**Hand-over note: six-axis arm for machine loading**

I visited a small automation maker that sells loading cells through dealers. It wants its own six-axis jointed robot arm to load lathes and mills, about 150 a year. Dealers install and repair it on site.

What they need:

- Reach 911 mm from the base axis to the wrist point. Payload 8 kg, centred up to 60 mm ahead of the tool face. Repeatability ±0.05 mm.
- Speed of at least 110°/s on the first three axes and 200°/s on the wrist axes. Base swing ±150°, forearm roll ±170°, wrist tilt ±100°.
- It works through machine doors. Upper arm and elbow must pass a 250 mm gap. The forearm may be 150 mm wide and 125 mm deep.
- No cable or hose outside the body between base and forearm, because doors and chips catch them.
- At the forearm: air for three double-acting grippers at up to 7 bar, 24 V at 1 A, and six sensor signals.
- Floor, wall or ceiling mounting. At most 40 kg, so that two fitters can lift it.
- When power fails it holds its pose, and it still knows its position after a weekend switched off.
- Two shifts a day at 5 to 40 °C in coolant mist and dust, IP54.
- Any motor can be changed with hex keys, without separating the arm's links.

Given interfaces:

- Pedestal: four M10 bolts on a 156 mm square.
- Tool face: ISO 9409-1-31.5-4-M5.
- Supply: the customer's cabinet, on single-phase 200 to 230 V, 20 A.

Money: 8,000 dollars works cost without the cabinet, and no more than 30,000 dollars of tooling for the whole arm. Processes and suppliers are open.

# The design

## What 8 kg at full stretch asks of each joint

The reach splits into 50 mm from J1 to J2, 413 mm of upper arm, and a forearm of 446 mm with a 42 mm rise: 50 + 413 + √(446² + 42²) = 911 mm. The tool face lies 83 mm beyond.

Stretched level, J2 holds 8 × 9.81 × 1.004 = 79 N m of payload. About 17.5 kg of links at 0.44 m add 76, so 155 N m in all. On a wall J1 carries this too, plus the 50 mm offset and the shoulder: about 172 N m.

| Axis | Holds, N m | Rated / peak, N m | Motor, belt, reducer | Speed |
|---|---|---|---|---|
| J1 | 172 (wall) | 178 / 230 | 600 W, 1.2, 120 | 125°/s |
| J2 | 155 | 178 / 433 | 600 W, 1.2, 120 | 125°/s |
| J3 | 68 | 82 / 178 | 400 W, 1.2, 80 | 188°/s |
| J4 | 12 | 16 / 34 | 150 W, 1.5, 51 | 235°/s |
| J5 | 12 | 16 / 35 | 100 W, 1, 80 | 225°/s |
| J6 | 0 if centred | 11 / 24 | 100 W, 1.5, 51 | 235°/s |

J1 is the tight one. At standstill its motor gives 1.91 × 1.2 × 120 = 275 N m, so it holds the wall pose. For lifting, 70 % of that is left, or 192 N m, of which the reducer bears 178. A 400 W motor would lift with 128 N m, and the wall pose would take 134 % of that. The peak of J2 and the arm's weight tilt the J1 bearing with an estimated 450 N m, of the 580 it allows.

## Slim joints with a free middle

| Question | Taken | Rejected, and why |
|---|---|---|
| Reducer | Strain wave | Planetary with 3 arcmin of play: 994 mm × 0.000873 = 0.87 mm at the tool |
| Motor place | Beside the axis, with a belt | In line at J3: the 118 mm motor would end 111 mm past the middle and fill the side where the cables cross |
| J6 motor | In the forearm, with belt and mitre gears | In the wrist, ahead of the J5 reducer: tool face at 161 mm, so the payload alone asks 17.3 N m of J5, which has 16 |
| Links | Sand castings | Die castings: six large dies don't fit 30,000 dollars |
| Covers | Sintered nylon | Injection moulding: six different covers need six moulds |

Shoulder and upper arm are forks. The drive lies on one side and a hollow hub in a 6808 bearing on the other. The harness passes through the hubs along the joint axes, so J2 and J3 only twist it.

## Links that carry the drives

The castings part on their middle plane with 1.1° of draft. Most walls are about 4.5 mm. In the upper arm's neck, about 103 × 83 mm outside, the J2 peak gives 433,000 × 52 / 2.45 million = 9 MPa, of the roughly 60 that sand-cast A356-T6 endures, so strength doesn't set the wall. Machined pads stand proud of the cast faces round them.

The fork of the forearm is scalloped so that the wrist can tilt 120° each way. The wrist flange is held by eight M3 screws on a 41 mm circle in the J5 unit, and twelve on 57 mm in the forearm. The weaker ring slips at 8 × 2.4 kN × 0.15 × 20.5 mm = 59 N m, against a peak of 35.

| Pieces | Material | Process, and what it asks |
|---|---|---|
| Base, shoulder, upper arm, elbow housing, forearm, wrist housing | A356 | Sand casting, milling; draft, and one core in each but the solid wrist |
| Covers, elbow cap, cable guides | PA12 | Powder sintering; play for its scatter |
| Drive flanges, hubs, reducer pulleys, J4 shaft and coupling | 7075-T6 | Turning; running fits in one chucking where they allow |
| J1 shaft, cross shaft, tool flange; stop block | C45 | Turning; milling |
| Motor, rear and floor plates | 5052 | Laser cutting; flat shapes |
| J1 and J4 bearing carriers | 6061-T6 | Laser cutting, then bored seats |
| J1 and J4 cable tubes | 6061-T6; 304 | Turning; sawn tube |
| Gaskets | Nitrile foam | Laser cutting; 1.5 mm squeezed to 1 |

Each carrier sits on two hollow dowels, one in a hole and one in a short slot. Hole distances may therefore scatter without jamming it.

## Bought parts

Bought are the reducers, 200 V servo motors with 24 V spring-applied brakes and absolute encoders, belts, ball bearings, mitre gears, sockets, valves and screws. Motors slide 1.5 mm each way in slots to tension the belts. A bearing beside each large reducer pulley keeps the belt's pull off the wave generator.

## Thirteen lines through a 30 mm tube

Ten motor leads, one signal line and two air tubes rise through J1. Their squared diameters add up to 207 of 900 mm², or 23 % of the bore. Seven go on through the 16 mm J4 tube and fill 41 %. Both tubes keep them off the fast hollow shafts.

Three double valves in the forearm feed six M5 outlets, so only one supply and one exhaust tube cross the joints. An eight-pin socket gives 24 V and the sensor signals. A lithium cell in the shoulder keeps the encoders counting.

## Keeping mist out and heat down

The covers close on foam gaskets. Brass sleeves take the screws' force and set the 1 mm gap. A 145 mm lip seal closes the turntable. There are no vents, so the motors shed heat through their mounts into the castings. The J2 plate lies in heat paste on a broad land.

## Building it and opening it again

1. Bolt the J1 reducer to the shoulder and set both on the base. Add shaft, carrier, motor and belt from below.
2. Slide the upper arm between the cheeks. Bolt the driven side first, so that the idle hub finds its own place.
3. Do the same with the elbow, which already holds its J4 drive.
4. Bolt on the forearm through the root of its fork, then fit the wrist.
5. Draw in the harness line by line, motor leads first. Tension the belts and close the covers.
6. Set J1 to J3 with pins, and the wrist axes with gauges on machined flats.

## Check against the brief

- **Reach 911 mm:** met.
- **Payload 8 kg at 60 mm:** the drives carry it on floor and ceiling; J2 uses 155 of 178 N m. J4's bearing isn't shown to: the payload alone tilts it with 8 × 9.81 × 0.442 = 35 N m, and the forearm's weight and J3's peak add to that. The sum must be set against the supplier's limit before release; if it is higher, J4 needs a stronger bearing or J3 a lower peak.
- **Wall mounting:** not shown yet, as the margin is too thin: J1 lifts with the reducer's full 178 N m against 172. That is why it has J2's 600 W motor, though this is 14 mm longer than the 400 W one and makes the base as much taller. Those 178 N m are 3 % above a load reckoned from estimated masses, so lifting at full stretch on a wall may be promised only once the links are weighed. If they bring the load above 178 N m, J1 needs a stronger reducer, and above 192 a stronger motor too.
- **Speeds:** met; the slowest are 125°/s and 225°/s.
- **Ranges:** met; ±170°, ±190° and ±120°.
- **Repeatability:** to be tested.
- **Door gap:** met; 207 mm over the arm covers.
- **Forearm:** met; 132 × 108 mm.
- **Nothing outside, air and signals:** met in layout; the air ports clinched into the rear plate are to be tested.
- **Mass:** about 33.4 kg by my tally, below 40; to be weighed.
- **Holding without power:** met by calculation for J1 and J2, which have the same brake. On a wall J1's brake, of at least 1.91 N m, holds 275 N m against 172; that of a 400 W motor would have 183, only 6 % more. The wall pose is still to be tested, as the masses are estimates. J3, J4 and J5 need brakes of at least 0.71, 0.16 and 0.15 N m, which their orders must state.
- **Position after a weekend:** met; 64 hours at 0.3 mA take 19 mAh of the cell's 2,400 or so.
- **IP54 and two shifts at 40 °C:** to be tested. The life of reducers and harness has yet to be worked out. The J5 and J6 motors, their belts and the valves share the closed forearm, which is the likeliest hot spot. On a wall J1's motor must be measured too: it carries more than J2's, and has no land in heat paste.
- **Motor changes:** met for J2, J3, J5 and J6. Missed for J1 and J4: no link is separated, but hex keys aren't enough, as cable ties must be cut and the harness drawn back. For J1 the arm must also come off its pedestal. Both motors need plates of their own, apart from the carriers round the harness, and J1's a way out through the rear opening. At 168 mm this is high enough for the motor, which measures 132 + 30 = 162 mm with its shaft, but the room for belt guard and lines there has to be worked out.
- **Pedestal, tool face:** met; four 11 mm holes on a 156 mm square, four M5 threads on a 31.5 mm circle.
- **Supply:** not shown. The motors total 1,950 W and the supply gives 200 × 20 = 4,000 VA, but the drivers' losses, power factor and peaks must be reckoned in for the hardest cycle.
- **Cost:** not costed; parts and tooling must be quoted and held against 8,000 and 30,000 dollars before release. Sand castings, sintered covers and laser-cut plates serve it by avoiding dies and moulds.
- **Axis limits:** missed. The J1 stop, met at 171°, catches only a slow overrun. This can't stay so: the stop block and its tab must be worked out, with a buffer, for 125°/s with 8 kg at full stretch, on a wall with the arm's weight pushing too, which may cost J1 a few of its spare degrees. J2 and J3 have no stops, so the cabinet gets safety-rated limits that cut their drives and apply their brakes at the ends of their ranges. Whether the motors' encoders are fit for that has to be settled with their maker, and the overrun is to be tested. J4 to J6 rely on the controller. The model below has neither this J1 stop nor the separate plates for the J1 and J4 motors yet; both must be in it before the arm is released.

One trade-off I accept, and one casting risk that stays open:

- Tilting J5 turns J6 by 1/51 of the tilt, which the controller must correct.
- The rear of the shoulder's turntable is 16 mm thick and fed through 9 mm. The first casting should be cut open there; if it is porous, the foundry must add a chill or feeder.

design.py (build123d, millimetres) builds the pieces and their assembly, and ends with product, the parts list, where each made piece names the folder of its shop programs. Its other words: bodies: what moves as one, the first standing still; joins: how the copies of a body hold; joints: a tree, each at 0 in the pose drawn; couples: gears, screws, belts and cables; cables: drawn only; order: each copy with the way it comes from, and how far; show: about six seconds of the product at work; stands: false if it is held, hung or bolted down; mounted: what a wall, door or bench holds; yearly: how many are made in a year; spec: the ratings, loads, sizes and flows of such a product; drives: what moves each axis; tools: tool points with their payload. Part 1 of 5:

FILE: design.py
"""Six-axis enclosed arm, 911 mm reach, 8 kg. Drives lie on the +y side of each fork, the harness on the -y side."""
import math
from collections import namedtuple
from functools import cache

from build123d import *


# Axes
J2_X, J2_Z = -50, 356
UPPER, LEAN = 413, 10.3  # J2 to J3, and how far the upper arm leans back
RISE, FORE = 42, 446  # J3 to the J4 line, and along it to the wrist point
HAND = 83  # wrist point to tool face

# Castings are parted on y = 0, the wrist housing on z = 0
DRAFT = math.tan(math.radians(1.1))  # walls lean from the parting
WALL = 4.5
PAD = 2  # machined pads stand this far above the cast face round them
EDGE_R = 3  # cast edges
CORE_R = 2.5  # corners of the cored rooms
LEAD = 0.5  # lead-in chamfer of bores and spigots
COVER_WALL, BROAD_WALL = 2.5, 3  # the covers of shoulder and upper arm have the thicker
GASKET, SQUEEZED = 1.5, 1  # self-adhesive closed-cell nitrile foam, free and fitted
# Each screw has 0.5 of play each way in its sleeve, so 1 between any two; sintering strays by 0.3 %, or 0.86 over the longest span
SLEEVE = {3: (4, 5, 6.5, 0.5), 4: (5, 6.2, 8, 0.8)}  # bore, shank, flange and its thickness: sleeves in the covers take the screws' force and set the gaskets' gap
GROOVE, CAP_GROOVE = {3: 7, 4: 8.5}, 9.5  # width of the grooves in which the heads of the cover screws lie

# Base
BARREL_R, BASE_TOP = 95, 199.5  # as high as the J1 motor asks
BOX_HALF, BOX_END, BOX_TOP, BOX_BLEND = 60.5, 144, 197, 30
FOOT_HALF, FOOT_TOP, FOOT_UNDER, FOOT_CORNER, FOOT_PAD = 92, 16, 5, 10, 58
FOOT_BLEND = [(-2, 4.5), (-0.5, 2.2), (1.5, 0.7), (4.5, -0.3)]  # above the foot, beyond the barrel
FOOT_PITCH, FOOT_HOLE = 156, 11  # for M10 floor bolts
FOOT_SEAT, FOOT_SEAT_AT, FOOT_SEAT_Z = 72, 95, 13  # seats for ISO 7089 washers: across, middle, height
LOCATOR_AT, LOCATOR_HALF, LOCATOR_Z = 98, 36, (6, 23)  # the two locating faces
FLOOR_LAND, FLOOR_RIM, FLOOR_RECESS, FLOOR_PLATE, FLOOR_SCREW_IN = 9.5, 11, 3.5, 1.5, 8.5
FLOOR_END, FLOOR_REAR_SCREWS = 135, 139  # the opening in the floor lets the J1 motor through
REAR_PLATE, REAR_SIZE = 2.5, (59.5, 10, 195)
REAR_RIM, REAR_WINDOW, REBATE = 8, (46, 20, 188), 4  # the gasket lies in a rebate round the window
REAR_SCREWS = [(y, z) for y in (-53.5, 53.5) for z in (15, 102, 189)]
CEILING, DECK, DECK_END, DECK_BORE = 191.5, (126, 136), 64, 60
DECK_SWEEP = 20  # the deck's rear edge runs into the walls on this radius
J1_FACE, J1_SEAT, J1_PILOT = 138, 127.5, 3  # output face on the deck, the seats of its screws, and the depth of its pilot
SEAL, TRACK = (145, 160, 7), (143, 9, 0.05)  # keeps dust out under the turntable; the steel sleeve that it runs on: bore, length, glue gap
CARRIER_Z, CARRIER_T, CARRIER_EARS = 58, 6, [(-48, -48), (-48, 48), (37, -57), (37, 57)]
CARRIER_LUG = (13, 14)  # the lugs that it is screwed to: wide, high
BLOCK_X, BLOCK_SIZE, BLOCK_R, BLOCK_Z, BLOCK_PITCH = 119, (14, 24, 13), 4, 198, 12  # the tab meets it at 171 degrees
BLOCK_KEY = (12, 4, 4)  # parallel key DIN 6885 A, half in the block and half in the base

# Shoulder
TABLE_R, TABLE_Z = 106, (200.7, 215.5)
CHEEK_R, CHEEK_IN, CHEEK_LAND = 66, 48.5, 84
CHEEK_REAR, CHEEK_FRONT = (39, 63), (221, -63.5)  # angle at which each edge leaves the round, and x at its foot
DOME_REAR = [(96, 215), (81.5, 259.5), (50, 280)]
DOME_FRONT = [(96, 215), (84, 237), (50, 250)]
BRIDGE = [(95, 288), (-8, 288), (-36, 282), (-100, 236)]  # floor of the gap between the cheeks
TAB_R, TAB_HALF, TAB_ROOT = 124, 5.5, 5  # the last: its blends into the rim
# Zero positions: a pin in reamed holes for J1 to J3; a gauge across the two flats under nose and forearm for J4; then one from the forearm's flat to the tool face and its dowel hole for J5 and J6
ZERO_LUG_1, ZERO_LUG_2, LUG_R, ZERO_HOLE = 103, (23, 69), 7, 5
SHOULDER_SCREWS = [(-80.5, 408), (-6, 397), (-108.5, 340), (43, 311.5), (-73.5, 281.5), (-56, 223), (56, 223)]
SHOULDER_SEAT, SHOULDER_FLOOR, SHOULDER_SILL = 88.5, 207.2, 219.5
BOSS_D, BOSS_STEP, BOSS_ROOM, BOSS_RING = 148, 200, 128, 15  # the boss that reaches down to J1
SHOULDER_CLIPS, SHOULDER_WEB = [(-24, 298)], 8  # the web round the J2 motor takes the torque down to the boss
# Cover, level by level: y, radius of the round, angle and foot of the rear edge, the same of the front edge
SHOULDER_DOME = [(CHEEK_LAND + SQUEEZED, CHEEK_R, *CHEEK_REAR, *CHEEK_FRONT), (89.5, 65.3, 38.5, 56, 221, -56.5), (94.5, 63.2, 37.5, 47, 220, -47.5),
                 (99.5, 59, 36, 35.5, 219, -36), (103.5, 52, 34, 21, 217.5, -22), (106, 42, 31, 5, 215, -6)]

# Upper arm, with J2 at its origin and z along it
DRUM_R, DRUM_HALF = 67.5, 45.5
PRONG_R, PRONG_LOW, PRONG_BENDS = 62, (15, 231, 53), (-2400, 2000)
PRONG_IN, PRONG_LAND, CROTCH, CROTCH_R = 56, 86, 282, 14
RAMP_X, RAMP = -24, 25  # the crotch falls away to the front from here, so that the forearm can roll when it is folded down
NECK = [(30, -58, 58, 42), (50, -52, 54, 41.5), (70, -50, 53.4, 41.3), (95, -48.8, 55, 42), (122, -47.3, 57.3, 45.5),  # z, front, rear, half width
        (148, -45.6, 60, 53), (172, -43.8, 62.8, 63), (194, -42.2, 65.6, 74), (212, -40.8, 67.7, 80.5), (230, -39.3, 69.3, 83)]
NECK_R = 8
ARM_COVER_TOP, ARM_COVER_EDGE, ARM_SEAT = 103.5, 10, 92
ARM_CLIPS = [(24, 288), (19, 350)]
ARM_SCREWS = [(0, UPPER + 57), (-57, UPPER), (57, UPPER), (-33, 231), (63, 231), (15, 183)]
ZERO_LUG_3, LUG_2_FACE, LUG_3_FACE = (49.6, UPPER + 45.4), -57, -67

# Elbow housing and cap, with J3 at their origin
BEAM_HALF, BEAM_HIGH, BEAM_R, CROWN = 54, 51, 4, 2  # section of nose and forearm
ELBOW_HALF, ELBOW_R, LOBE_R, ELBOW_LOW = 50, 12, 80, -68
NOSE_END, FLARE, ELBOW_END, J4_GAP = -142, (-88, -76), 61, 1
RING_R, RING_FACE = 60.5, 52.5
BULKHEAD, ELBOW_EARS = 9, [(-20, 82), (20, 82), (17, -51)]  # wall behind the J4 unit, and screws of the J4 carrier
TOP_PAD, TOP_PAD_PITCH = (-77, 11, 36, 98), 24  # x, length, width, height
STOP_BOSS = (-72, 24, 8, 54)  # x, z, radius, face
CAP_SEAT = 65.5
CAP_SCREWS = [(y * s, z) for y, z in ((41.5, 83.5), (44, 18), (44, -48)) for s in (-1, 1)]
CAP_ROWS = [(ELBOW_END + SQUEEZED, 50, -68, 93, 12), (72, 50, -64, 92.3, 12), (83, 49.8, -58, 88.8, 12),  # x, half width, bottom, top, corner
            (94, 48.6, -50, 82, 13), (102.5, 45.5, -40.5, 73, 14), (108, 40, -30.5, 62.5, 15), (110.7, 33.5, -22, 53, 15), (111.5, 27, -16, 45, 15)]

# Forearm, with the wrist point at its origin
TIP_R, TAPER_END, FORE_LAND, COVER_END = 41.5, 203, 50, 247
FORE_END = FORE + NOSE_END - J4_GAP
FORK_HALF, FORK_ROOT, FORK_R = 37.5, 89, 6
FORE_SCREWS = [(-37.2, 0)] + [(x, z * s) for x, z in ((-3, 37.3), (76, 43), (150, 46), (237, 46.8)) for s in (-1, 1)]
FORE_SEAT, FORE_WEB, FORE_BACK, ROOT_HOLE = 53, 42, 12, 58
WINDOW_END, WINDOW_R = COVER_END - 6, 25  # the windows behind the covers end in round corners, which lead the load into the closed part
FORE_COVER_TOP, OVAL = 66, (-29, 112, 201, 34)  # the cover's flat: front, widest place, rear, half height
PORTS = [(185 + 9.5 * k, 6 if k % 2 else -6) for k in range(6)]  # M5 air outlets
PORT_FACE, PORT_UNDER = 50.5, 43
OUTLET = (8, 10.5, 1.5, 15)  # bulkhead fittings, screwed in from outside: thread, head across and high, reach to the end of the barb
SOCKET_PAD = (147, 44, 44, 53.5)  # x, length, width, height
TOOL_SOCKET = (16, 20, 1.5, 14)  # flush in that pad: thread, rim across and high, depth
KEEL, KEEL_HIGH = [(91, 9), (118, 17), (195, 17), (231, 8)], 1  # low panel on the underside: x, half width
FORE_FLAT, NOSE_FLAT = (248, 30, 20), (-95, 22, 20)  # x, length, width

# Wrist housing; forward is -x
DISC_R, DISC = 47, (45, 49, 56)  # rear face, end of its chamfer, front face
CAST_GAP = 1.8  # between the disc and the fork, both as cast
EAR_R, DRIVE_EAR, IDLE_EAR = 41, (15, 25.5), (-35.5, -22)
HUB_R, HUB_END, CASE_R = 29, 26, 17
WRIST_LUG = (-36, -26)
TOOL_D, TOOL_FACE = 70, 77
TOOL_SPIGOT, TOOL_RECESS, TOOL_PCD, TOOL_PIN = 40, (20, 6), 31.5, 5  # ISO 9409-1-31.5-4-M5, with a spigot 6 high

# Strain wave units; z = 0 is the output face and the flange's seat lies lift + ft behind it
# All are stock high-torque gear sets, which their supplier houses to these sizes with a crossed roller bearing
# Behind the wave generator each has a ball bearing for its input, in a boss (tail: across, long) or inside the cup; the bearing beside the belt is drawn
Unit = namedtuple("Unit", "name od ft pcd n m lift body depth out_d out_pcd out_n out_m pilot in_d in_pcd in_n bore grams tail", defaults=((),))
U32 = Unit("strain wave reducer, hat unit 32, 120 to 1, 178 N m, tilting moment 580 N m, rear input bearing, bore 36", 142, 11, 132, 12, 5, 10, 115, 24, 100, 84, 16, 5, 0, 56, 50, 6, 36, 3100, (60, 7))
# The cup set is 44 long, and its circular spline, 110 across, is the pilot; its input shaft is necked to pass the 26 mm bore of the cup
C32 = Unit("strain wave reducer, housed cup set 32, 120 to 1, 178 N m, rear input bearing", 126, 9, 118, 12, 4, 10, 110, 33, 90, 64, 12, 5, 52, 39, 34, 6, 29, 2700)
CUP_NECK = (24, 9)  # across, and where it begins
U25 = Unit("strain wave reducer, hat unit 25, 80 to 1, 82 N m, rear input bearing, bore 29", 110, 9, 102, 12, 4, 10, 90, 20, 76, 64, 12, 5, 52, 39, 34, 6, 29, 1700, (50, 7))
F17 = Unit("strain wave reducer, flat unit 17, 80 to 1, 16 N m, rear input bearing", 80, 7, 74, 8, 3, 3.5, 62, 7.5, 54, 41, 8, 3, 32, 24, 17, 4, 8, 470, (22, 4))
F20 = Unit("strain wave reducer, flat unit 20, 50 to 1, 17 N m, stepped input shaft 8", 90, 13, 82, 12, 3, 0.5, 70, 8, 68, 56, 6, 4, 36, 11, 0, 0, 0, 720)
# That of J4 is the hollow unit 17, with its output raised as a pilot for the forearm
HOLLOW_OD, HOLLOW_FT, HOLLOW_PCD, HOLLOW_N, HOLLOW_HOLE = 84, 7, 74, 12, 3.5  # flange
HOLLOW_BODY, HOLLOW_DEPTH, HOLLOW_OUTZ, HOLLOW_PILOT = 64, 28.5, 23, 4.5  # body; its end behind the seat, the output face before it, and how far that stands out
HOLLOW_L, HOLLOW_BORE, HOLLOW_SHAFT = 56.5, 19, 24  # hollow shaft
HOLLOW_OUTD, HOLLOW_OPCD, HOLLOW_ON, HOLLOW_OM = 54, 40, 12, 3  # output
HOLLOW_IND, HOLLOW_IPCD, HOLLOW_IM, HOLLOW_NOSE = 32, 25.5, 3, -2  # input; the shaft's nose, from the output face
U17 = Unit("strain wave reducer, hollow unit 17 with raised output, 50 to 1, 16 N m, bore 19", HOLLOW_OD, HOLLOW_FT, HOLLOW_PCD, HOLLOW_N, 3, HOLLOW_OUTZ - HOLLOW_FT, HOLLOW_BODY, HOLLOW_DEPTH,
           HOLLOW_OUTD, HOLLOW_OPCD, HOLLOW_ON, HOLLOW_OM, 0, HOLLOW_IND, HOLLOW_IPCD, 6, HOLLOW_BORE, 1030)
J4_DOWEL, J4_DOWEL_AT = (3, 8), 105  # clocks the forearm on it
TUBE_PCD = 48  # the screws of the cable tube, in the tail of the J1 unit
RUN = 0.05  # between the moving parts of bought units
J2_FACE, J3_FACE, J4_FACE, J5_FACE, J6_FACE = 46, 53, NOSE_END - J4_GAP - 3.7, 36, 69.5

# AC servo motors, 3000 r/min, with 24 V brake and 17 bit multi-turn encoder
# The plugs (height, width, length) of the small motors are slim enough for the J4 tube; J3 has both of its own at the tail, where a finger reaches them
PLUG, SLIM_PLUG = (8, 14, 16), (7, 8, 16)
Servo = namedtuple("Servo", "watts side length pilot pcd m screws shaft reach grams plug tail_plugs", defaults=(False,))
M600 = Servo(600, 60, 132, 50, 70, 5, 4, 14, 30, 1900, PLUG)
M400 = Servo(400, 60, 118, 50, 70, 5, 4, 14, 30, 1500, PLUG)
M150 = Servo(150, 40, 107, 30, 46, 4, 2, 8, 25, 700, SLIM_PLUG)
M100 = Servo(100, 40, 95, 30, 46, 4, 2, 8, 25, 600, SLIM_PLUG)
M400_TAIL, M100_SHORT = M400._replace(tail_plugs=True), M100._replace(reach=16)
KEY, KEYED = (5, 2), 14  # width of a key, what stands out, and the shaft that has one
PLATE_T, SLIDE, J4_CARRIER_T = 4, 1.5, 5  # motor plates slide this far each way to tension the belt
J2_EARS, J3_EARS, WRIST_EARS = [(-43, -20), (-45, 12), (-36, 42), (8, 42)], [(-38.5, -14), (38.5, -14), (-34, 42), (34, 42)], [(0, -36), (0, 36)]
J2_LAND, J2_LAND_WIDE = [(-43, -20), (-43, 42), (8, 42)], 18  # the J2 plate lies on this in heat paste, and gives the motor's heat to the shoulder
VALVE_X, VALVE, BARB = 212, (56, 40, (-11, 6)), 9
RING_DOWEL, DOWEL_IN = {4: (4.2, 6, 7), 5: (5.2, 7, 6)}, 3  # hollow dowels round two screws of each carrier: bore, outside, length; depth in the casting
DOWEL_SLIDE = 0.2  # the second dowel has this room each way in a slot of the carrier

# Toothed belts
Tooth = namedtuple("Tooth", "pitch width face inside depth groove back")
T5, T3 = Tooth(5, 12, 14, 0.57, 2.2, 3.2, 1.1), Tooth(3, 6, 8, 0.38, 1.25, 2.1, 0.8)
RIM, RIM_OUT, GRUBS = 1, 2, {T5: (4, 8), T3: (3, 3)}  # set screws of bought pulleys; only those on the motors have rims, so that a belt slides on
J1_GRUBS, J1_GRUB_OFF = (4, 6), 3.2  # both of the J1 shaft's lie on its flat
GRUB_TEETH = {1: 25, 4: 18, 6: 18}  # the shaft pulleys are turned by so many teeth, so that a key reaches their set screws
Belt = namedtuple("Belt", "tooth small large teeth")
B1, B2, B3 = Belt(T5, 30, 36, 75), Belt(T5, 30, 36, 83), Belt(T5, 30, 36, 106)
B4, B5, B6 = Belt(T3, 24, 36, 82), Belt(T3, 36, 36, 144), Belt(T3, 24, 36, 108)
MOTOR_WAYS = {1: 10, 2: -57, 3: -85.3, 4: -100.4}  # direction from each axis to its motor
J1_BELT, J4_BELT, J5_BELT, J6_BELT = 41, 73.5, 56, 54
WRIST_PLATE, J6_PLATE = 36, 44  # flanges of the J5 motor and the valves, and of the J6 motor
BELT_OUT, PLATE_OUT = 27.5, 14  # belt and motor flange of J2 and J3, beyond the output face

# Turned pieces: SLIP comes off every spigot. A bearing has one ring TIGHT (the smallest SNUG); the other slides with EASY, and has FLOAT along the axis
SLIP, TIGHT, SNUG, EASY, FLOAT = 0.03, 0.01, 0.004, 0.01, 0.5
IDLE = (40, 52, 7)  # bearing 6808
J1_BEARING, J4_BEARING = IDLE, (25, 32, 4)  # 6808, 6705
Flange = namedtuple("Flange", "unit spigot reach d thick pcd n m bore pilot_deep sunk bearing")
DRIVE_FLANGE, WRIST_FLANGE = Flange(U25, 76, 10, 100, 6, 88, 16, 4, 46, 2, 5, IDLE), Flange(F17, 50, 7.5, 64, 4, 57, 12, 3, 28, 1.5, 3.5, J4_BEARING)
HUB_D, HUB_T, HUB_PCD, HUB_PILOT, HUB_BORE, HUB_REACH = 62, 5, 52, 42, 32, 18
WRIST_HUB_END, WRIST_HUB_PILOT, WRIST_HUB_PCD, WRIST_HUB_IN, IDLE_PAD = -47, 24, 31, -24, -46.5
WRIST_LIP = (43, 1.5, 20)  # on the wrist hub, it shuts the idle bearing in against the ledge of the fork: across, thick, bore
SMALL = (8, 16, 5, 18, 1)  # flanged bearing F688
LEDGE = 1  # under the bearings of J1 and J4, in their carriers
J1_SHAFT_D, J1_SHAFT_BORE, J4_SHAFT_D, J4_SHAFT_BORE, SHAFT_FLANGE = 42.5, 35, 26.5, 21, 5
J1_SHAFT_PILOT = 40  # in the mouth of the J1 unit's input
COUPLING_D, COUPLING_T, COUPLING_FLOOR, COUPLING_PCD = 44, 10, 4, 38
MITRE_TEETH, MITRE_NOSE, MITRE_BACK, MITRE_FACE, MITRE_HUB = 20, 8, 20, 4.3, 17  # module 1
FLAT = 0.5  # depth of the flats under set screws
J6_BEARING, SHIM = (8, 24, 8), (8, 14, 1)  # 628, and the DIN 988 shim between it and the gear, which sets the mesh
GEAR_ROOM = 22.5  # beyond its seat; it is packed with grease, which the sealed bearings keep in

# Electrics and air
SOCKETS, SOCKET_D, SOCKET_SIDE, SOCKET_PITCH, SOCKET_DEEP = [(-24.5, 41.5), (-24.5, 85.5)], 35, 42, 34, 8
AIR_PORTS, AIR_PORT = [(4, 25), (36, 25)], (7.1, 10)  # supply and exhaust, M5, below the guard of the J1 belt
BOARD_AT, BOARD_TURN, BOARD, BOARD_HOLES = (10, 329), 160, (30, 80, 1.6), [(x, y) for x in (-11, 11) for y in (-36, 36)]  # behind the shoulder's cable cover
HOLDER_HOLES = [(1.5, 22.2), (-10.5, -24.2)]  # for the pegs of the cell's holder
EARTH, TERMINAL = (112, -40, 112), (8, 0.8, 17)  # the earth screw in the base; its ring terminal: across, thick, long
CLIP_D, CLIP_T, CLIP_OFF = 23, 1.2, 17
J1_TUBE, J4_TUBE = (33, 30, 56, 3, 30), (17, 16, 33, 4, 82)  # outside, bore, head across and thick, where the far end lies
TUBE_SOCKET, TUBE_GLUE, MOUTH = 5, 0.2, 3  # the J4 tube is glued this deep in its head; radius of the mouths over which the harness bends
TUBE_KEYS, SINTER_PLAY = (33, 4), 0.4  # circle and size of the keys on the head of the J4 tube; play of sintered pieces
STEADY_T, STEADY_POST, STEADY_SINK, STEADY_SUNK = 3, 9, 8, 1  # a steady carries the far end of each tube
J1_POSTS, J4_POSTS = [(-26, -26), (27, 40)], [(-9, 26), (9, 26)]
BUNDLE, HORN = 14.6, (10, 3)  # a tie binds seven lines to a horn, which is this wide and thick
TIE_BUNDLE, TIE_W, TIE_T, TIE_HEAD_L, TIE_HEAD_W, TIE_HEAD_H = BUNDLE + HORN[1], 3.6, 1.2, 6.4, 6.2, 4.6
TIE_TURN = -40  # where the head of each tie finds room
BASE_RUNS, BASE_TIES, ELBOW_RUN = (18, 36), (88, 64), (-32, 22)  # where the harness passes the steadies
GUARD_WALL, GUARD_GAP = 2, 2  # the J1 steady is also the guard of the belt, and keeps this far from all that turns, wherever the motor is set
GUARD_WINDOW = (40, 92, 20)  # on the side away from the harness, to try the belt's tension and reach a screw: from, to, and how far from the middle


# ---------------------------------------------------------------- places and outlines
UP = (Align.CENTER, Align.CENTER, Align.MIN)
DOWN = (Align.CENTER, Align.CENTER, Align.MAX)
SIDES = (-1, 1)


def polar(r, degrees, about=(0, 0)):
    return about[0] + r * math.cos(math.radians(degrees)), about[1] + r * math.sin(math.radians(degrees))


def side(y):
    """The sketch plane at y, on which x and z keep their sense."""
    return Plane.XZ.offset(-y)


def facing(at, way):
    """A place at a point, with its z along a main direction."""
    return Plane(at, x_dir=(0, 1, 0) if way[0] else (1, 0, 0), z_dir=way).location


def on_side(y, points):
    """Places at (x, z) that look outward from a face at y."""
    return [facing((x, y, z), (0, math.copysign(1, y), 0)) for x, z in points]


def bolt_circle(place, pcd, count, z=0, start=0):
    return [place * Pos(*polar(pcd / 2, start + 360 * k / count), z) for k in range(count)]


def arc(a, b, c):
    return Edge.make_three_point_arc(a, b, c)


def drafted(outline, half, crown=0):
    """A body from -half to half along y. Its outline(inset) holds at the ends, and grows by the draft or crown toward the parting."""
    levels = (0, half / 3, 2 * half / 3, half) if crown else (0, half)
    bulge = max(crown - DRAFT * half, 0)
    one = Solid.make_loft([side(y) * outline(-DRAFT * (half - y) - bulge * (1 - (y / half) ** 2)) for y in levels], ruled=not crown)
    return one.fuse(one.mirror(Plane.XZ)).clean()


def raised(x0, x1, z0, z1, half, stock):
    """A drafted pad, whose top is flat once the stock is off."""
    pad = drafted(oblong(x0, x1, z0, z1 + stock), half)
    return pad if stock else pad.split(Plane.XY.offset(z1), Keep.BOTTOM)


def oblong(x0, x1, z0, z1):
    return lambda inset: Wire.make_polygon([(x0 + inset, z0 + inset), (x1 - inset, z0 + inset), (x1 - inset, z1 - inset), (x0 + inset, z1 - inset)])


def round_at(x, z, r):
    return lambda inset: Pos(x, z) * Wire.make_circle(r - inset)


def slab(face, y0, y1):
    """A flat figure in x and z, from y0 to y1."""
    return [Solid.extrude(side(y0) * f, (0, y1 - y0, 0)) for f in face.faces()]


def pocket(face, y0, y1):
    """A cored slab, with its corners rounded."""
    with BuildPart() as core:
        with BuildSketch(side(y0)) as outline:
            add(face)
            corners = [v for v in outline.vertices() if is_corner(v, outline.edges())]
            if corners:
                fillet(corners, 2 * CORE_R)
        extrude(amount=y0 - y1)
        fillet([e for face in core.faces().filter_by(Axis.Y) for e in face.edges()], CORE_R)
    return core.part


def is_corner(vertex, edges):
    a, b = (edge % t for edge in edges for t in (0, 1) if (edge @ t - Vector(vertex)).length < 1e-3)
    return a.cross(b).length > 0.1


def rod(d, a, b):
    a, b = Vector(a), Vector(b)
    return Solid.make_cylinder(d / 2, (b - a).length, Plane(a, z_dir=b - a))


def turned(profile):
    """A solid of revolution about z from (radius, z) points."""
    return Solid.revolve(Face(Wire.make_polygon([(r, 0, z) for r, z in profile])), 360, Axis.Z)


def crowned_section(half, low, high, r, crown):
    """A section across x, in y and z: flat sides, rounded corners, and top and bottom that fall away from the parting."""
    mid = DRAFT * half / 2 + (crown - DRAFT * half) / 4
    with BuildSketch() as section:
        with BuildLine():
            for s in SIDES:
                ThreePointArc((0, high + crown), (s * half / 2, high + crown - mid), (s * half, high))
                Line((s * half, high), (s * half, low))
                ThreePointArc((s * half, low), (s * half / 2, low - crown + mid), (0, low - crown))
        make_face()
        fillet([v for v in section.vertices() if abs(v.X) > 1], r)
    return section.face()


def cheek_outline(r, rear_angle, rear_x, front_angle, front_x, bottom):
    """A shoulder cheek: the round about J2, and two arcs that run from it down to the turntable."""
    rear, front = polar(r, rear_angle, (J2_X, J2_Z)), polar(r, front_angle, (J2_X, J2_Z))
    return Wire([arc(rear, (J2_X, J2_Z + r), front),
                 Edge.make_tangent_arc(front, polar(1, front_angle + 90), (front_x, bottom)),
                 Edge.make_line((front_x, bottom), (rear_x, bottom)),
                 Edge.make_tangent_arc(rear, polar(1, rear_angle - 90), (rear_x, bottom))])


def cheek(inset=0, bottom=TABLE_Z[1] - 7):
    return cheek_outline(CHEEK_R - inset, CHEEK_REAR[0], CHEEK_REAR[1] - inset, CHEEK_FRONT[0], CHEEK_FRONT[1] + inset, bottom)


def prong(inset=0):
    """A prong of the upper arm: the rounds about J3 and about its motor, joined by two long arcs."""
    rounds = [(Vector(0, UPPER), PRONG_R - inset), (Vector(*PRONG_LOW[:2]), PRONG_LOW[2] - inset)]
    edges, ends = [], []
    for ((a, ra), (b, rb)), bend in zip((rounds, rounds[::-1]), PRONG_BENDS):
        bend -= inset
        span, da, db = (b - a).length, abs(bend - ra), abs(bend - rb)
        along = (da * da - db * db + span * span) / (2 * span)
        way = (b - a) / span
        centre = a + way * along + Vector(-way.Y, way.X) * math.copysign(math.sqrt(da * da - along * along), bend)
        p, q = (centre + (c - centre).normalized() * abs(bend) for c in (a, b))
        edges.append(arc(p, centre + ((p + q) / 2 - centre).normalized() * abs(bend), q))
        ends += [p, q]
    (top, r_top), (low, r_low) = rounds
    return Wire([arc(ends[3], top + Vector(0, r_top), ends[0]), edges[0], arc(ends[1], low - Vector(0, r_low), ends[2]), edges[1]])


def fore_outline(inset=0, end=COVER_END):
    """The forearm from the side: round at the wrist, swelling on a long arc to the full depth."""
    slope = 2 * math.atan((BEAM_HIGH - TIP_R) / TAPER_END)
    r, high = TIP_R - inset, BEAM_HIGH - inset
    x, z = -r * math.sin(slope), r * math.cos(slope)
    edges = [arc((x, z), (-r, 0), (x, -z)), Edge.make_line((end, -high), (end, high))]
    for s in SIDES:
        edges += [Edge.make_tangent_arc((TAPER_END, s * high), (-1, 0), (x, s * z)), Edge.make_line((TAPER_END, s * high), (end, s * high))]
    return Wire(edges)


def lobe(inset=0):
    """The belly of the elbow housing round J3, with its blend into the nose."""
    r, under, blend = LOBE_R - inset, RISE - BEAM_HIGH + 1.5 + inset, 14 + inset
    x = -math.sqrt((r + blend) ** 2 - (under - blend) ** 2)
    a = math.degrees(math.atan2(under - blend, x)) % 360
    low, top = polar(r, 262), RISE + 20 - inset
    return Wire([Edge.make_line((x, top), (x, under)), Edge.make_tangent_arc((x, under), (1, 0), polar(r, a)), arc(polar(r, a), polar(r, 230), low),
                 Edge.make_tangent_arc(low, polar(1, 352), (ELBOW_END + 12, ELBOW_LOW + 4.5 + inset)),
                 Edge.make_line((ELBOW_END + 12, ELBOW_LOW + 4.5 + inset), (ELBOW_END + 12, top)), Edge.make_line((ELBOW_END + 12, top), (x, top))])


def base_plan(inset=0, end=None):
    """Barrel and rear box from above."""
    with BuildSketch() as plan:
        Circle(BARREL_R - inset)
        Rectangle(end or BOX_END - inset, 2 * (BOX_HALF - inset), align=(Align.MIN, Align.CENTER))
        fillet([v for v in plan.vertices() if 10 < v.X < BARREL_R - inset - 1], BOX_BLEND + inset)
    return plan.face()


ARM = Location((J2_X, 0, J2_Z), (0, LEAN, 0))
ELBOW = Pos((ARM * Pos(0, 0, UPPER)).position)
WRIST = ELBOW * Pos(-FORE, 0, RISE)


# ---------------------------------------------------------------- where the drives lie
def pitch_r(tooth, teeth):
    return tooth.pitch * teeth / (2 * math.pi)


def centres(belt):
    """Distance between the pulleys of a belt."""
    r1, r2, c = pitch_r(belt.tooth, belt.small), pitch_r(belt.tooth, belt.large), 100
    for _ in range(8):
        a = math.asin((r1 - r2) / c)
        c = (belt.tooth.pitch * belt.teeth - r1 * (math.pi + 2 * a) - r2 * (math.pi - 2 * a)) / (2 * math.cos(a))
    return c


def seat_of(unit):
    return -unit.lift - unit.ft


Drive = namedtuple("Drive", "motor belt small large rotor")


def belt_drive(link, belt, flange, axis, way, plugs, teeth_on=0):
    """Places of a motor, its belt, both pulleys and its shaft; the pulleys are turned so that their grooves meet the belt's teeth."""
    flange, axis, way = Vector(flange), Vector(axis), Vector(way)
    out = (axis - flange).dot(way)
    frame = link * Plane(flange + way * out, x_dir=axis - flange - way * out, z_dir=way).location
    p, c, r1, r2 = belt.tooth.pitch, centres(belt), pitch_r(belt.tooth, belt.small), pitch_r(belt.tooth, belt.large)
    a = math.asin((r1 - r2) / c)
    small = frame * Rot(0, 0, 90 + math.degrees(p / 2 / r1 - a))
    large = frame * Pos(c, 0, 0) * Rot(0, 0, 90 - math.degrees(a + ((p / 2 - c * math.cos(a)) % p + teeth_on * p) / r2))
    return Drive(link * Plane(flange, x_dir=plugs, z_dir=way).location, frame, small, large, small * Pos(0, 0, -out))


J1_MOTOR, J2_MOTOR = polar(centres(B1), MOTOR_WAYS[1]), polar(centres(B2), MOTOR_WAYS[2], (J2_X, J2_Z))
J3_MOTOR, J4_MOTOR = polar(centres(B3), MOTOR_WAYS[3], (0, UPPER)), polar(centres(B4), MOTOR_WAYS[4], (0, RISE))
J5_MOTOR, J6_MOTOR = (centres(B5), 0), (centres(B6), 0)
D1 = belt_drive(Location(), B1, (*J1_MOTOR, CARRIER_Z), (0, 0, J1_BELT), (0, 0, -1), (0, -1, 0), GRUB_TEETH[1])
D2 = belt_drive(Location(), B2, (J2_MOTOR[0], J2_FACE + PLATE_OUT, J2_MOTOR[1]), (J2_X, J2_FACE + BELT_OUT, J2_Z), (0, 1, 0), (-1, 0, 0))
D3 = belt_drive(ARM, B3, (J3_MOTOR[0], J3_FACE + PLATE_OUT, J3_MOTOR[1]), (0, J3_FACE + BELT_OUT, UPPER), (0, 1, 0), (0, 0, -1))
D4 = belt_drive(ELBOW, B4, (ELBOW_END, *J4_MOTOR), (J4_BELT, 0, RISE), (1, 0, 0), (0, 0, 1), GRUB_TEETH[4])
D5 = belt_drive(WRIST, B5, (J5_MOTOR[0], WRIST_PLATE, 0), (0, J5_BELT, 0), (0, 1, 0), (0, 0, -1))
D6 = belt_drive(WRIST, B6, (J6_MOTOR[0], -J6_PLATE, 0), (0, -J6_BELT, 0), (0, -1, 0), (0, 0, -1), GRUB_TEETH[6])

# Output faces of the six units, each in the frame of a link that it is screwed to
J1 = facing((0, 0, J1_FACE), (0, 0, -1))
J2_ON_SHOULDER, J2_ON_ARM = facing((J2_X, J2_FACE, J2_Z), (0, 1, 0)), facing((0, J2_FACE, 0), (0, 1, 0))
J3_ON_ARM, J3_ON_ELBOW = facing((0, J3_FACE, UPPER), (0, 1, 0)), facing((0, J3_FACE, 0), (0, 1, 0))
J4_ON_ELBOW = facing((J4_FACE, 0, RISE), (-1, 0, 0))
J5 = facing((0, J5_FACE, 0), (0, 1, 0))
J6 = facing((-J6_FACE, 0, 0), (-1, 0, 0))
J1_TAIL, J4_INPUT = J1_FACE - seat_of(U32) + U32.depth + U32.tail[1], J4_FACE + HOLLOW_L - HOLLOW_NOSE  # rear ends of those two units
# Faces on which the idle hubs lie
J2_HUB = facing((J2_X, -J2_FACE - DRIVE_FLANGE.reach, J2_Z), (0, -1, 0))
J3_HUB = facing((0, -J3_FACE - DRIVE_FLANGE.reach, UPPER), (0, -1, 0))
J5_HUB = facing((0, IDLE_EAR[0], 0), (0, -1, 0))


def shifted(points, by):
    return [(x + by[0], z + by[1]) for x, z in points]


J2_PADS, J3_PADS = shifted(J2_EARS, J2_MOTOR), shifted(J3_EARS, J3_MOTOR)
J5_PADS, J6_PADS, VALVE_PADS = (shifted(WRIST_EARS, middle) for middle in (J5_MOTOR, J6_MOTOR, (VALVE_X, 0)))
BOARD_ON = on_side(-J2_FACE - PLATE_OUT, [BOARD_AT])[0] * Rot(0, 0, -BOARD_TURN)
BOARD_PADS = [BOARD_ON * Pos(x, y) for x, y in BOARD_HOLES]
FLOOR_SCREWS = [polar(BARREL_R - FLOOR_SCREW_IN, a) for a in range(72, 289, 54)] + [(FLOOR_REAR_SCREWS, s * 30) for s in SIDES]


# ---------------------------------------------------------------- outer bodies; stock is what the foundry adds to machined faces
@cache
def base_skin(stock=0):
    with BuildPart() as body:
        extrude(Pos(0, 0, FLOOR_LAND) * base_plan(0, BOX_END + stock), BOX_TOP)
        if stock:
            extrude(Pos(0, 0, FLOOR_LAND - stock) * base_plan(FLOOR_RECESS, BOX_END + stock), stock)
        add(drafted(oblong(-200, 200, -50, BOX_TOP - DRAFT * BARREL_R), BARREL_R + 1), mode=Mode.INTERSECT)
        fillet([e for e in body.edges() if (e @ 0.5).Z > BOX_TOP - 3 and abs((e @ 0.5).Y) > BOX_HALF - 1], 1.8)
        with Locations((0, 0, BOX_TOP - 5)):  # collar under the turntable
            Cylinder(BARREL_R - 2.5, BASE_TOP - BOX_TOP + 5 + 2 * stock, align=UP)
        with BuildPart() as foot:
            add(drafted(oblong(-FOOT_HALF, FOOT_HALF, -10, FOOT_TOP - DRAFT * FOOT_HALF), FOOT_HALF))
            fillet([e for e in foot.edges() if abs(e.center().Y) > FOOT_HALF - 1 and abs(e.center().X) > FOOT_HALF - 1], FOOT_CORNER)
            split(bisect_by=Plane.XY.offset(-stock))
        with BuildPart():  # blend from the foot into the barrel
            loft([Pos(0, 0, FOOT_TOP + z) * base_plan(-out, BOX_END) for z, out in FOOT_BLEND])
            add(drafted(oblong(0.3 - FOOT_HALF, FOOT_HALF - 0.3, 0, 40), FOOT_HALF - 0.3), mode=Mode.INTERSECT)
        add(drafted(oblong(-LOCATOR_HALF, LOCATOR_HALF, *LOCATOR_Z), LOCATOR_AT + stock) & Solid.make_box(200, 200, 50, Plane((-100, 40, 0))))
        add(raised(*LOCATOR_Z, 60, LOCATOR_AT, LOCATOR_HALF, stock).rotate(Axis.Y, -90))
        add(raised(BLOCK_X - BLOCK_SIZE[0] / 2, BLOCK_X + BLOCK_SIZE[0] / 2, BOX_TOP - 2, BLOCK_Z, BLOCK_SIZE[1] / 2, stock))
        add(raised(BARREL_R - 5, ZERO_LUG_1 + LUG_R - 1, BOX_TOP - 2, BASE_TOP, LUG_R - 1, stock))
    return body.part


def sector(section, rear, half):
    return Solid.revolve(Face(Wire(section)).rotate(Axis.Z, (0 if rear else 180) - half), 2 * half, Axis.Z)


def dome(profile, inset, rear):
    """The swelling on the turntable, before or behind the cheeks."""
    foot, middle, top = ((r - inset * math.cos(a), 0, z - inset * math.sin(a)) for (r, z), a in zip(profile, (0, 0.7, 1.4)))
    low = TABLE_Z[0] + 6.5
    return sector([arc(foot, middle, top), *Wire.make_polygon([top, (0, 0, top[2]), (0, 0, low), (foot[0], 0, low), foot], close=False).edges()], rear, 50)


def dome_blend(profile, rear):
    r, z = profile[0]
    toe, top = (r + 5.5, 0, z - 1.6), (r - 3, 0, z + 8)
    return sector([arc(toe, (r + 0.7, 0, z + 1.5), top), *Wire.make_polygon([top, (r - 3, 0, z - 4), (toe[0], 0, z - 4), toe], close=False).edges()], rear, 53)


def zero_lug(at, axis, y0, y1):
    """An eye on the edge of a cheek or prong, which widens toward the joint."""
    way = math.degrees(math.atan2(at[1] - axis[1], at[0] - axis[0]))

    def outline(r):
        a, b = (polar(r, way + s * 65, at) for s in SIDES)
        return Wire([arc(a, polar(r, way, at), b), *Wire.make_polygon([b, polar(2 * LUG_R, way + 155, b), polar(2 * LUG_R, way - 155, a), a], close=False).edges()])

    return Solid.make_loft([side(y0) * outline(LUG_R + 2 * DRAFT * (y0 - y1)), side(y1) * outline(LUG_R)], ruled=True)


def shoulder_gap(wider=0):
    """The gap between the cheeks, in which the upper arm swings."""
    def outline(inset):
        inset -= wider
        top = J2_Z + CHEEK_R + 30 - inset
        return Wire.make_polygon([(x, z + inset) for x, z in BRIDGE[1:-1]] + [(BRIDGE[-1][0] + 8, BRIDGE[-1][1] + 17 + inset), (-145 + inset, 276 + inset), (-145 + inset, top),
                                                                              (BRIDGE[0][0] - inset, top), (BRIDGE[0][0] - inset, BRIDGE[0][1] + inset)])
    with BuildPart() as gap:
        add(drafted(outline, CHEEK_IN + wider))
        if not wider:
            fillet([e for e in gap.edges() if abs(e.center().Y) > CHEEK_IN - 0.1 and e.center().Z < BRIDGE[0][1] + 1 and e.center().X > BRIDGE[-1][0] + 7], 5)
    return gap.part

@cache
def shoulder_skin(stock=0):
    with BuildPart() as table:
        with Locations(Pos(0, 0, TABLE_Z[0] - 1) * Rot(0, 0, -90)):
            Cylinder(TABLE_R, 20, align=UP)
        add(drafted(oblong(-150, 150, TABLE_Z[0] + DRAFT * TABLE_R, TABLE_Z[1] - DRAFT * TABLE_R), TABLE_R + 1), mode=Mode.INTERSECT)
        split(bisect_by=Plane.XZ, keep=Keep.BOTTOM)
        fillet([e for e in table.edges() if (e @ 0.5).Z > TABLE_Z[1] - 3 and (e @ 0.5).Y > 1], EDGE_R - 0.5)
        mirror(about=Plane.XZ)
    with BuildPart() as body:
        add(drafted(lambda inset: cheek(inset + DRAFT * stock), CHEEK_LAND + stock))
        if stock:  # none where the cheeks run out at the rim of the table
            with Locations(*[(x * TABLE_R, y * (CHEEK_LAND + 5), TABLE_Z[1]) for x in SIDES for y in SIDES]):
                Box(100, 10, 10, align=DOWN, mode=Mode.SUBTRACT)
        add(shoulder_gap(), mode=Mode.SUBTRACT)
        fillet(body.edges(Select.NEW), EDGE_R)
        for profile, rear in ((DOME_REAR, True), (DOME_FRONT, False)):
            add(dome(profile, 0, rear))
            fillet([e for e in body.edges(Select.NEW) if (e @ 0.5).Z > TABLE_Z[1] + 5], 2 * EDGE_R)
        add([table.part, dome_blend(DOME_REAR, True), dome_blend(DOME_FRONT, False)])
        tab = [(-TABLE_R + 4, TABLE_Z[0] + 1), (-TABLE_R + 4, TABLE_Z[1] - 0.5), (-TABLE_R - 6, TABLE_Z[1] - 1), (-TAB_R + 2, TABLE_Z[1] - 6), (-TAB_R, TABLE_Z[0] + 1)]
        with BuildPart():
            with BuildSketch(Plane.XY.offset(TABLE_Z[0])) as plan:
                Circle(TABLE_R - 0.3)
                Rectangle(TAB_R + 1, 2 * TAB_HALF, align=(Align.MAX, Align.CENTER))
                fillet([v for v in plan.vertices() if -TABLE_R < v.X < 0], TAB_ROOT)
            extrude(amount=TABLE_Z[1] - TABLE_Z[0])
            add(slab(Face(Wire.make_polygon(tab)), -TAB_HALF - TAB_ROOT, TAB_HALF + TAB_ROOT), mode=Mode.INTERSECT)
        with Locations((ZERO_LUG_1, 0, TABLE_Z[0] + 1)):
            Cylinder(LUG_R, TABLE_Z[1] - TABLE_Z[0] + 1, align=UP)
        add(ARM * zero_lug(ZERO_LUG_2, (0, 0), -CHEEK_IN, LUG_2_FACE))
        seat, r, track = J1_FACE - seat_of(U32), U32.od / 2, (TRACK[0] - TRACK[2]) / 2
        steps = [(r, seat), (r, BOSS_STEP - TRACK[1]), (track, BOSS_STEP - TRACK[1]), (track, BOSS_STEP), (BOSS_D / 2, BOSS_STEP)]
        add(turned([(0, seat - stock), *([(BOSS_D / 2, seat - stock)] if stock else steps), (BOSS_D / 2, TABLE_Z[0] + 4), (0, TABLE_Z[0] + 4)]))
    return body.part


def neck_section(z, front, rear, half, inset=0):
    r, lean = max(NECK_R - inset, 3), 1.5 * DRAFT * half
    with BuildSketch() as section:
        Polygon((front + inset, 0), (front + inset + lean, inset - half), (rear - inset - lean, inset - half),
                (rear - inset, 0), (rear - inset - lean, half - inset), (front + inset + lean, half - inset), align=None)
        fillet([v for v in section.vertices() if abs(v.Y) > 1], r)
    return Pos(0, 0, z) * section.face().outer_wire()


def arm_gap(wider=0):
    """The gap between the prongs, in which the elbow turns."""
    top, half, low = UPPER + PRONG_R + 30, PRONG_IN + wider, CROTCH - wider
    with BuildPart() as gap:
        with BuildSketch(Plane.YZ.offset(RAMP_X)) as section:
            Polygon((0, low - DRAFT * half), (half, low), (half, top + 200), (-half, top + 200), (-half, low), align=None)
            fillet([v for v in section.vertices() if abs(v.X) > 1 and v.Y < UPPER], CROTCH_R)
        extrude(section.sketch, 100 - RAMP_X)
        x, z = polar(1, -90 - RAMP)
        extrude(section.sketch, 180, dir=(x, 0, z))
        split(bisect_by=Plane.XY.offset(top), keep=Keep.BOTTOM)
    return gap.part


@cache
def arm_skin(stock=0):
    with BuildPart() as body:
        add(drafted(lambda inset: prong(inset + DRAFT * stock), PRONG_LAND + stock))
        add(arm_gap(), mode=Mode.SUBTRACT)
        fillet(body.edges(Select.NEW), EDGE_R)
        add(Solid.make_loft([neck_section(*row) for row in NECK]))
        with BuildPart() as drum:
            add(drafted(round_at(0, 0, DRUM_R), DRUM_HALF))
            fillet(drum.edges().group_by(Axis.Y)[0], 4)
        with Locations(facing((ZERO_LUG_2[0], -DRUM_HALF + 8, ZERO_LUG_2[1]), (0, -1, 0))):
            Cone(LUG_R + 1.5, LUG_R, 8.5, align=UP)
        add(zero_lug(ZERO_LUG_3, (0, UPPER), -PRONG_IN, LUG_3_FACE))
    return body.part


def top_pad(x, length, width, z, r, stock):
    with BuildPart() as pad:
        add(raised(x - length / 2, x + length / 2, z - 5, z, width / 2, stock))
        fillet([e for e in pad.edges() if abs(e.center().Y) > width / 2 - 0.1 and abs(e.center().X - x) > 1], r)
    return pad.part


def beam_section(x, half, r):
    """Nose and back of the elbow housing; the crown is that of the forearm."""
    return Plane.YZ.offset(x) * crowned_section(half, RISE - BEAM_HIGH, RISE + BEAM_HIGH, r, CROWN)


@cache
def elbow_skin(stock=0):
    with BuildPart() as body:
        with BuildPart() as belly:
            add(drafted(lobe, ELBOW_HALF))
            fillet([e for e in belly.edges() if abs(e.center().Y) > ELBOW_HALF - 0.1 and e.center().Z < RISE - BEAM_HIGH], ELBOW_R - 2)
        extrude(beam_section(FLARE[0], BEAM_HALF, BEAM_R), FLARE[0] - NOSE_END + stock, dir=(-1, 0, 0))
        loft([beam_section(FLARE[0], BEAM_HALF, BEAM_R), beam_section(FLARE[1], ELBOW_HALF, ELBOW_R)])
        extrude(beam_section(FLARE[1], ELBOW_HALF, ELBOW_R), ELBOW_END + 12 - FLARE[1], dir=(1, 0, 0))
        split(bisect_by=Plane.YZ.offset(ELBOW_END + stock), keep=Keep.BOTTOM)
        with Locations(*on_side(-ELBOW_HALF + 1, [(0, 0)]), *on_side(ELBOW_HALF - 1, [(0, 0)])):  # rings toward the prongs
            Cone(RING_R, RING_R - 1, RING_FACE - ELBOW_HALF + 1, align=UP)
        with Locations(*on_side(ELBOW_HALF - 6, [STOP_BOSS[:2]])):
            Cone(STOP_BOSS[2] + 0.5, STOP_BOSS[2], STOP_BOSS[3] - ELBOW_HALF + 6, align=UP)
        add(top_pad(*TOP_PAD, TOP_PAD[1] / 2 - 1, stock))
    return body.part


@cache
def fore_gap():
    """The gap of the fork, with the scallops that let the wrist's disc tilt 120 degrees."""
    r, near = DISC_R + CAST_GAP, DISC[0] - CAST_GAP - 0.4
    with BuildPart() as gap:
        with BuildPart() as slot:
            add(drafted(oblong(-TIP_R - 30, FORK_ROOT, -BEAM_HIGH - 30, BEAM_HIGH + 30), FORK_HALF))
            fillet([e for e in slot.edges() if abs(e.center().Y) > FORK_HALF - 0.1 and e.center().X > FORK_ROOT - 1], FORK_R)
        for s in SIDES:
            add(turned([(0, near), (r - 5.4, near), (r, DISC[1] - 0.9), (r, 85), (0, 85)]).rotate(Axis.Y, 90 - s * 59))
            swept = [(x, t * y) for t in SIDES for x, y in ((near + 0.2, r - 5.5), (DISC[1] - 0.8, r - 0.2), (70, r - 0.2))[::-t]]
            add(Solid.revolve(Face(Wire.make_polygon(swept)).rotate(Axis.Y, -s * 60), -s * 45, Axis.Y))
    return gap.part


@cache
def fore_skin(stock=0):
    with BuildPart() as body:
        add(drafted(lambda inset: fore_outline(inset + 0.2, FORE_END + stock), BEAM_HALF, CROWN + 0.2))
        for s in SIDES:  # lands of the covers
            with Locations((COVER_END - stock, s * (FORE_LAND + stock + 5), 0)):
                Box(400, 10, 200, align=(Align.MAX, Align.CENTER, Align.CENTER), mode=Mode.SUBTRACT)
        with BuildSketch(Plane.YZ.offset(COVER_END - stock)):  # round corners of the closed part
            Rectangle(200, 200)
            RectangleRounded(2 * BEAM_HALF + 0.2, 2 * BEAM_HIGH + 1.2, BEAM_R + 1, mode=Mode.SUBTRACT)
            Rectangle(2 * BEAM_HALF - 8, 200, mode=Mode.SUBTRACT)
        extrude(amount=80, mode=Mode.SUBTRACT)
        add(top_pad(*SOCKET_PAD, 4, stock))
        with BuildPart():
            with BuildSketch():
                Polygon(*[(x, s * half) for s in SIDES for x, half in KEEL[::-s]], align=None)
            extrude(amount=-2 * BEAM_HIGH)
            add(drafted(lambda inset: fore_outline(inset - CROWN - KEEL_HIGH + 0.5), BEAM_HALF / 2), mode=Mode.INTERSECT)
    return body.part


def tapered(x0, y0, y1, high):
    """A block from x0 rearward, drafted toward z = 0."""
    return drafted(oblong(x0, 100, y0, y1), high).rotate(Axis.X, -90)


@cache
def wrist_skin(stock=0):
    with BuildPart() as body:
        with BuildSketch():
            Polygon((-DISC[2] - 2 * stock, 0), (-DISC[2] - 2 * stock, DISC_R), (-DISC[1], DISC_R), (-DISC[0], DISC_R - 4), (-DISC[0] + 0.8, HUB_R), (-HUB_END, HUB_R),
                    (-HUB_END + 3, HUB_R - 4), (-HUB_END + 13, HUB_R - 7), (-HUB_END + 16, CASE_R - 1), (0, CASE_R - 1), (0, 0), align=None)
        revolve(axis=Axis.X)
        add(tapered(-DISC[2] - stock, -60, 60, DISC_R + 1), mode=Mode.INTERSECT)
        for (y0, y1), r, high in (((DRIVE_EAR[0], DRIVE_EAR[1] - PAD), EAR_R, 30), ((IDLE_EAR[0] + PAD, IDLE_EAR[1]), EAR_R - 3, 26)):
            with BuildPart():
                with BuildSketch(side(y1 + 1)) as ear:
                    Circle(r)
                    Rectangle(DISC[0] + 3, 2 * high, align=(Align.MAX, Align.CENTER))
                    fillet([v for v in ear.vertices() if -DISC[0] < v.X < 0], 12)
                    if y0 < 0:
                        with Locations(WRIST_LUG):
                            RectangleRounded(3 * LUG_R, 2 * LUG_R - 1, 2)
                extrude(amount=y1 - y0 + 2)
                add(tapered(-100, y0, y1, r + 1), mode=Mode.INTERSECT)
        add(rod(2 * CASE_R, (0, IDLE_EAR[1] - 1, 0), (0, DRIVE_EAR[0] + 1, 0)))
        for d, y in ((2 * EAR_R - 1, DRIVE_EAR[1]), (IDLE[0] + 4, IDLE_EAR[0])):  # machined pads
            s = math.copysign(1, y)
            add(rod(d, (0, y - s * (PAD + 1), 0), (0, y + 2 * s * stock, 0)) & tapered(-100, -abs(y) - stock, abs(y) + stock, d / 2 + 1))
    return body.part


# ---------------------------------------------------------------- covers; each is drawn for the +y side
def shoulder_dome(inset):
    rows = [(y - inset * k / 5, r - inset * (1 - k / 8), ra, rx - inset * (1 - k / 5), fa, fx + inset * (1 - k / 5)) for k, (y, r, ra, rx, fa, fx) in enumerate(SHOULDER_DOME)]
    return Solid.make_loft([side(y) * cheek_outline(*row, TABLE_Z[1] - 0.7 + inset) for y, *row in rows])


def arm_dome(inset):
    with BuildPart() as body:
        with BuildSketch(side(PRONG_LAND + SQUEEZED)):
            add(Face(prong(inset + DRAFT * SQUEEZED)))
        extrude(amount=PRONG_LAND + SQUEEZED - ARM_COVER_TOP + inset)
        draft(body.faces().filter_by(GeomType.CYLINDER), side(PRONG_LAND + SQUEEZED).reverse(), math.degrees(DRAFT))
        fillet(body.edges().group_by(Axis.Y)[-1], ARM_COVER_EDGE - inset / 2)
    return body.part


def fore_dome(inset):
    """From the forearm's outline up to the oval flat; the rear edge fades into the forearm's side."""
    front, widest, rear, high = OVAL
    end = COVER_END - SQUEEZED - 3 * inset
    rim = fore_outline(inset, end)

    def rim_point(x):
        return x, max(v.Y for v in rim.intersect(Edge.make_line((x, 0), (x, 100))).vertices())

    def oval_point(degrees):
        c, s = math.cos(math.radians(degrees)), math.sin(math.radians(degrees))
        return widest + c * ((rear - widest if c > 0 else widest - front) - inset / 2), (high - inset / 2) * s ** (1 if c > 0 else 0.86)

    pairs = [((end, BEAM_HIGH - inset), oval_point(38))] + [(rim_point(x), oval_point(a)) for x, a in ((200, 60), (150, 80), (100, 97), (55, 114), (20, 130))]
    pairs += [(polar(TIP_R - inset, a), oval_point(b)) for a, b in ((98, 142), (120, 153), (140, 162.5), (160, 172))]
    tip, tail = ((inset - TIP_R, 0), (front + inset / 2, 0)), [((end, 25), oval_point(18)), ((end, 0), oval_point(0))]
    levels, depth = [], FORE_COVER_TOP - inset - FORE_LAND - SQUEEZED
    for rise, run in ((0, 0), (0.2, 0.02), (0.45, 0.17), (0.7, 0.42), (0.88, 0.72), (1, 1)):
        def mix(pair, s=1):
            (xa, za), (xb, zb) = pair
            return xa + (xb - xa) * run, s * (za + (zb - za) * run)
        flank = [mix(p) for p in pairs] + [mix(tip)] + [mix(p, -1) for p in pairs[::-1]]
        back = [flank[-1], mix(tail[0], -1), mix(tail[1]), mix(tail[0]), flank[0]]
        levels.append(side(FORE_LAND + SQUEEZED + depth * rise) * Wire([Edge.make_spline(flank), Edge.make_spline(back)]))
    return Solid.make_loft(levels)


def cap_dome(inset):
    last = len(CAP_ROWS) - 1
    return Solid.make_loft([(Plane.YZ.offset(x - inset * (k / last) ** 0.7) * crowned_section(half - d, low + d + 1.5, high - d, r - d, CROWN * (half / ELBOW_HALF))).outer_wire()
                            for k, (x, half, low, high, r) in enumerate(CAP_ROWS) for d in [inset * (1.1 - 0.9 * (k / last) ** 3)]])


# ---------------------------------------------------------------- machined holes
# kind: tap, drill, ream, seat (H7, with a lead-in), recess (milled, flat floor) or pad (only faced).
# Each place lies on the finished face and looks out of it. core: what is open before the cut.
Cut = namedtuple("Cut", "name kind places d depth core", defaults=(0, 0))
PITCH = {3: 0.5, 4: 0.7, 5: 0.8, 8: 1.25, 16: 1.5}
CLEAR = {3: 3.4, 4: 4.5, 5: 5.5}
SINK, SUNK = {3: 6, 4: 7.5, 5: 9.5}, {3: 3.5, 4: 4.5, 5: 5.5}  # counterbores, across and deep
TAP_RUN = 2.5  # pitches of drilled hole under a thread


@cache
def cutter(kind, d, depth):
    if kind == "tap":
        r, end = (d - PITCH[d]) / 2, -depth - TAP_RUN * PITCH[d]
        return turned([(0, 0.3), (d / 2, 0.3), (d / 2, -depth), (r, -depth), (r, end), (0, end)])
    if kind == "seat":
        return turned([(0, 1), (d / 2 + LEAD + 0.3, 1), (d / 2 + LEAD + 0.3, 0.3), (d / 2, -LEAD), (d / 2, -depth), (0, -depth)])
    return rod(d, (0, 0, 1 if kind == "recess" else 0.3), (0, 0, -depth))


def cutters(cuts):
    return [place * cutter(c.kind, c.d, c.depth) for c in cuts if c.kind != "pad" for place in c.places]


def posts(d, y0, y1, points):
    return [rod(d, (x, y0, z), (x, y1, z)) for x, z in points]


def housing_cuts(place, unit, face, ring):
    """Room, pilot bore and threads for the flange of a unit that lies face below the surface."""
    seat = seat_of(unit)
    return [Cut("room for the unit's flange", "recess", [place * Pos(0, 0, face)], unit.od + 1, face - seat, unit.body - 4),
            Cut("pilot of the unit", "seat", [place * Pos(0, 0, seat)], unit.body, ring + 1, unit.body - 4),
            Cut("screws of the unit", "tap", bolt_circle(place, unit.pcd, unit.n, seat), unit.m, ring + 1)]


def flange_cuts(place, flange, through):
    """Pad, bore and threads for a drive flange."""
    pad = place * Pos(0, 0, flange.reach)
    return [Cut("pad of the drive flange", "pad", [pad], flange.d, 0, flange.spigot - 4),
            Cut("pilot of the drive flange", "seat", [pad], flange.spigot, through, flange.spigot - 4),
            Cut("screws of the drive flange", "tap", bolt_circle(pad, flange.pcd, flange.n, start=15), flange.m, through)]


def hub_cuts(place):
    """Pad, bore and threads for an idle hub."""
    return [Cut("pad of the idle hub", "pad", [place], HUB_D, 0, HUB_PILOT - 4),
            Cut("pilot of the idle hub", "seat", [place], HUB_PILOT, 8.5, HUB_PILOT - 4),
            Cut("screws of the idle hub", "tap", bolt_circle(place, HUB_PCD, 4, start=45), 4, 8.5)]


def pad_cuts(name, places, depth=7.2):
    return [Cut("pads of the " + name, "pad", places, 10), Cut("screws of the " + name, "tap", places, 4, depth)]


def bearing_cut(y):
    return Cut("seat of the idle bearing", "seat", on_side(y, [(0, 0)]), IDLE[1] - TIGHT, IDLE[2] + FLOAT, IDLE[1] - 5)


# ---------------------------------------------------------------- base
UNDER = (0, 0, -1)
BLOCK_SCREWS = [Pos(BLOCK_X, s * BLOCK_PITCH / 2, BLOCK_Z) for s in SIDES]
BASE_CUTS = [
    Cut("floor bolts", "drill", [facing((x * FOOT_PITCH / 2, y * FOOT_PITCH / 2, 0), UNDER) for x in SIDES for y in SIDES], FOOT_HOLE, FOOT_TOP + 1),
    Cut("screws of the floor plate", "tap", [facing((x, y, FLOOR_LAND), UNDER) for x, y in FLOOR_SCREWS], 4, 8),
    Cut("pads of the J1 carrier", "pad", [facing((x, y, CARRIER_Z), UNDER) for x, y in CARRIER_EARS], 11),
    Cut("screws of the J1 carrier", "tap", [facing((x, y, CARRIER_Z), UNDER) for x, y in CARRIER_EARS], 5, 17.5),
    Cut("dowels of the J1 carrier", "ream", [facing((x, y, CARRIER_Z), UNDER) for x, y in CARRIER_EARS[1:3]], RING_DOWEL[5][1], DOWEL_IN),
    Cut("seats of the J1 screws", "recess", [facing((0, 0, DECK[0]), UNDER)], U32.out_pcd + 11, J1_SEAT - DECK[0], DECK_BORE),
    Cut("seat of the lip seal", "seat", [Pos(0, 0, BASE_TOP)], SEAL[1], SEAL[2], SEAL[1] - 6),
    Cut("pilot of the J1 output", "seat", [Pos(0, 0, J1_FACE + J1_PILOT)], U32.out_d, J1_PILOT, DECK_BORE),
    Cut("J1 screws", "drill", bolt_circle(Pos(0, 0, J1_FACE), U32.out_pcd, U32.out_n), CLEAR[5], J1_FACE - DECK[0]),
    Cut("zero hole of J1", "ream", [Pos(ZERO_LUG_1, 0, BASE_TOP)], ZERO_HOLE, 6),
    Cut("screws of the stop block", "tap", BLOCK_SCREWS, 5, 8.5),
    Cut("pad of the earth screw", "pad", [facing(EARTH, (1, 0, 0))], 10),
    Cut("earth screw", "tap", [facing(EARTH, (1, 0, 0))], 4, 8.5),
    Cut("screws of the rear plate", "tap", [facing((BOX_END, y, z), (1, 0, 0)) for y, z in REAR_SCREWS], 4, 8.2)]


def rear_window(wider=0):
    half, low, high = REAR_WINDOW
    frame = oblong(-half, half, low, high)(-wider)
    return Wire(frame.fillet_2d(4 + wider, frame.vertices()).edges())
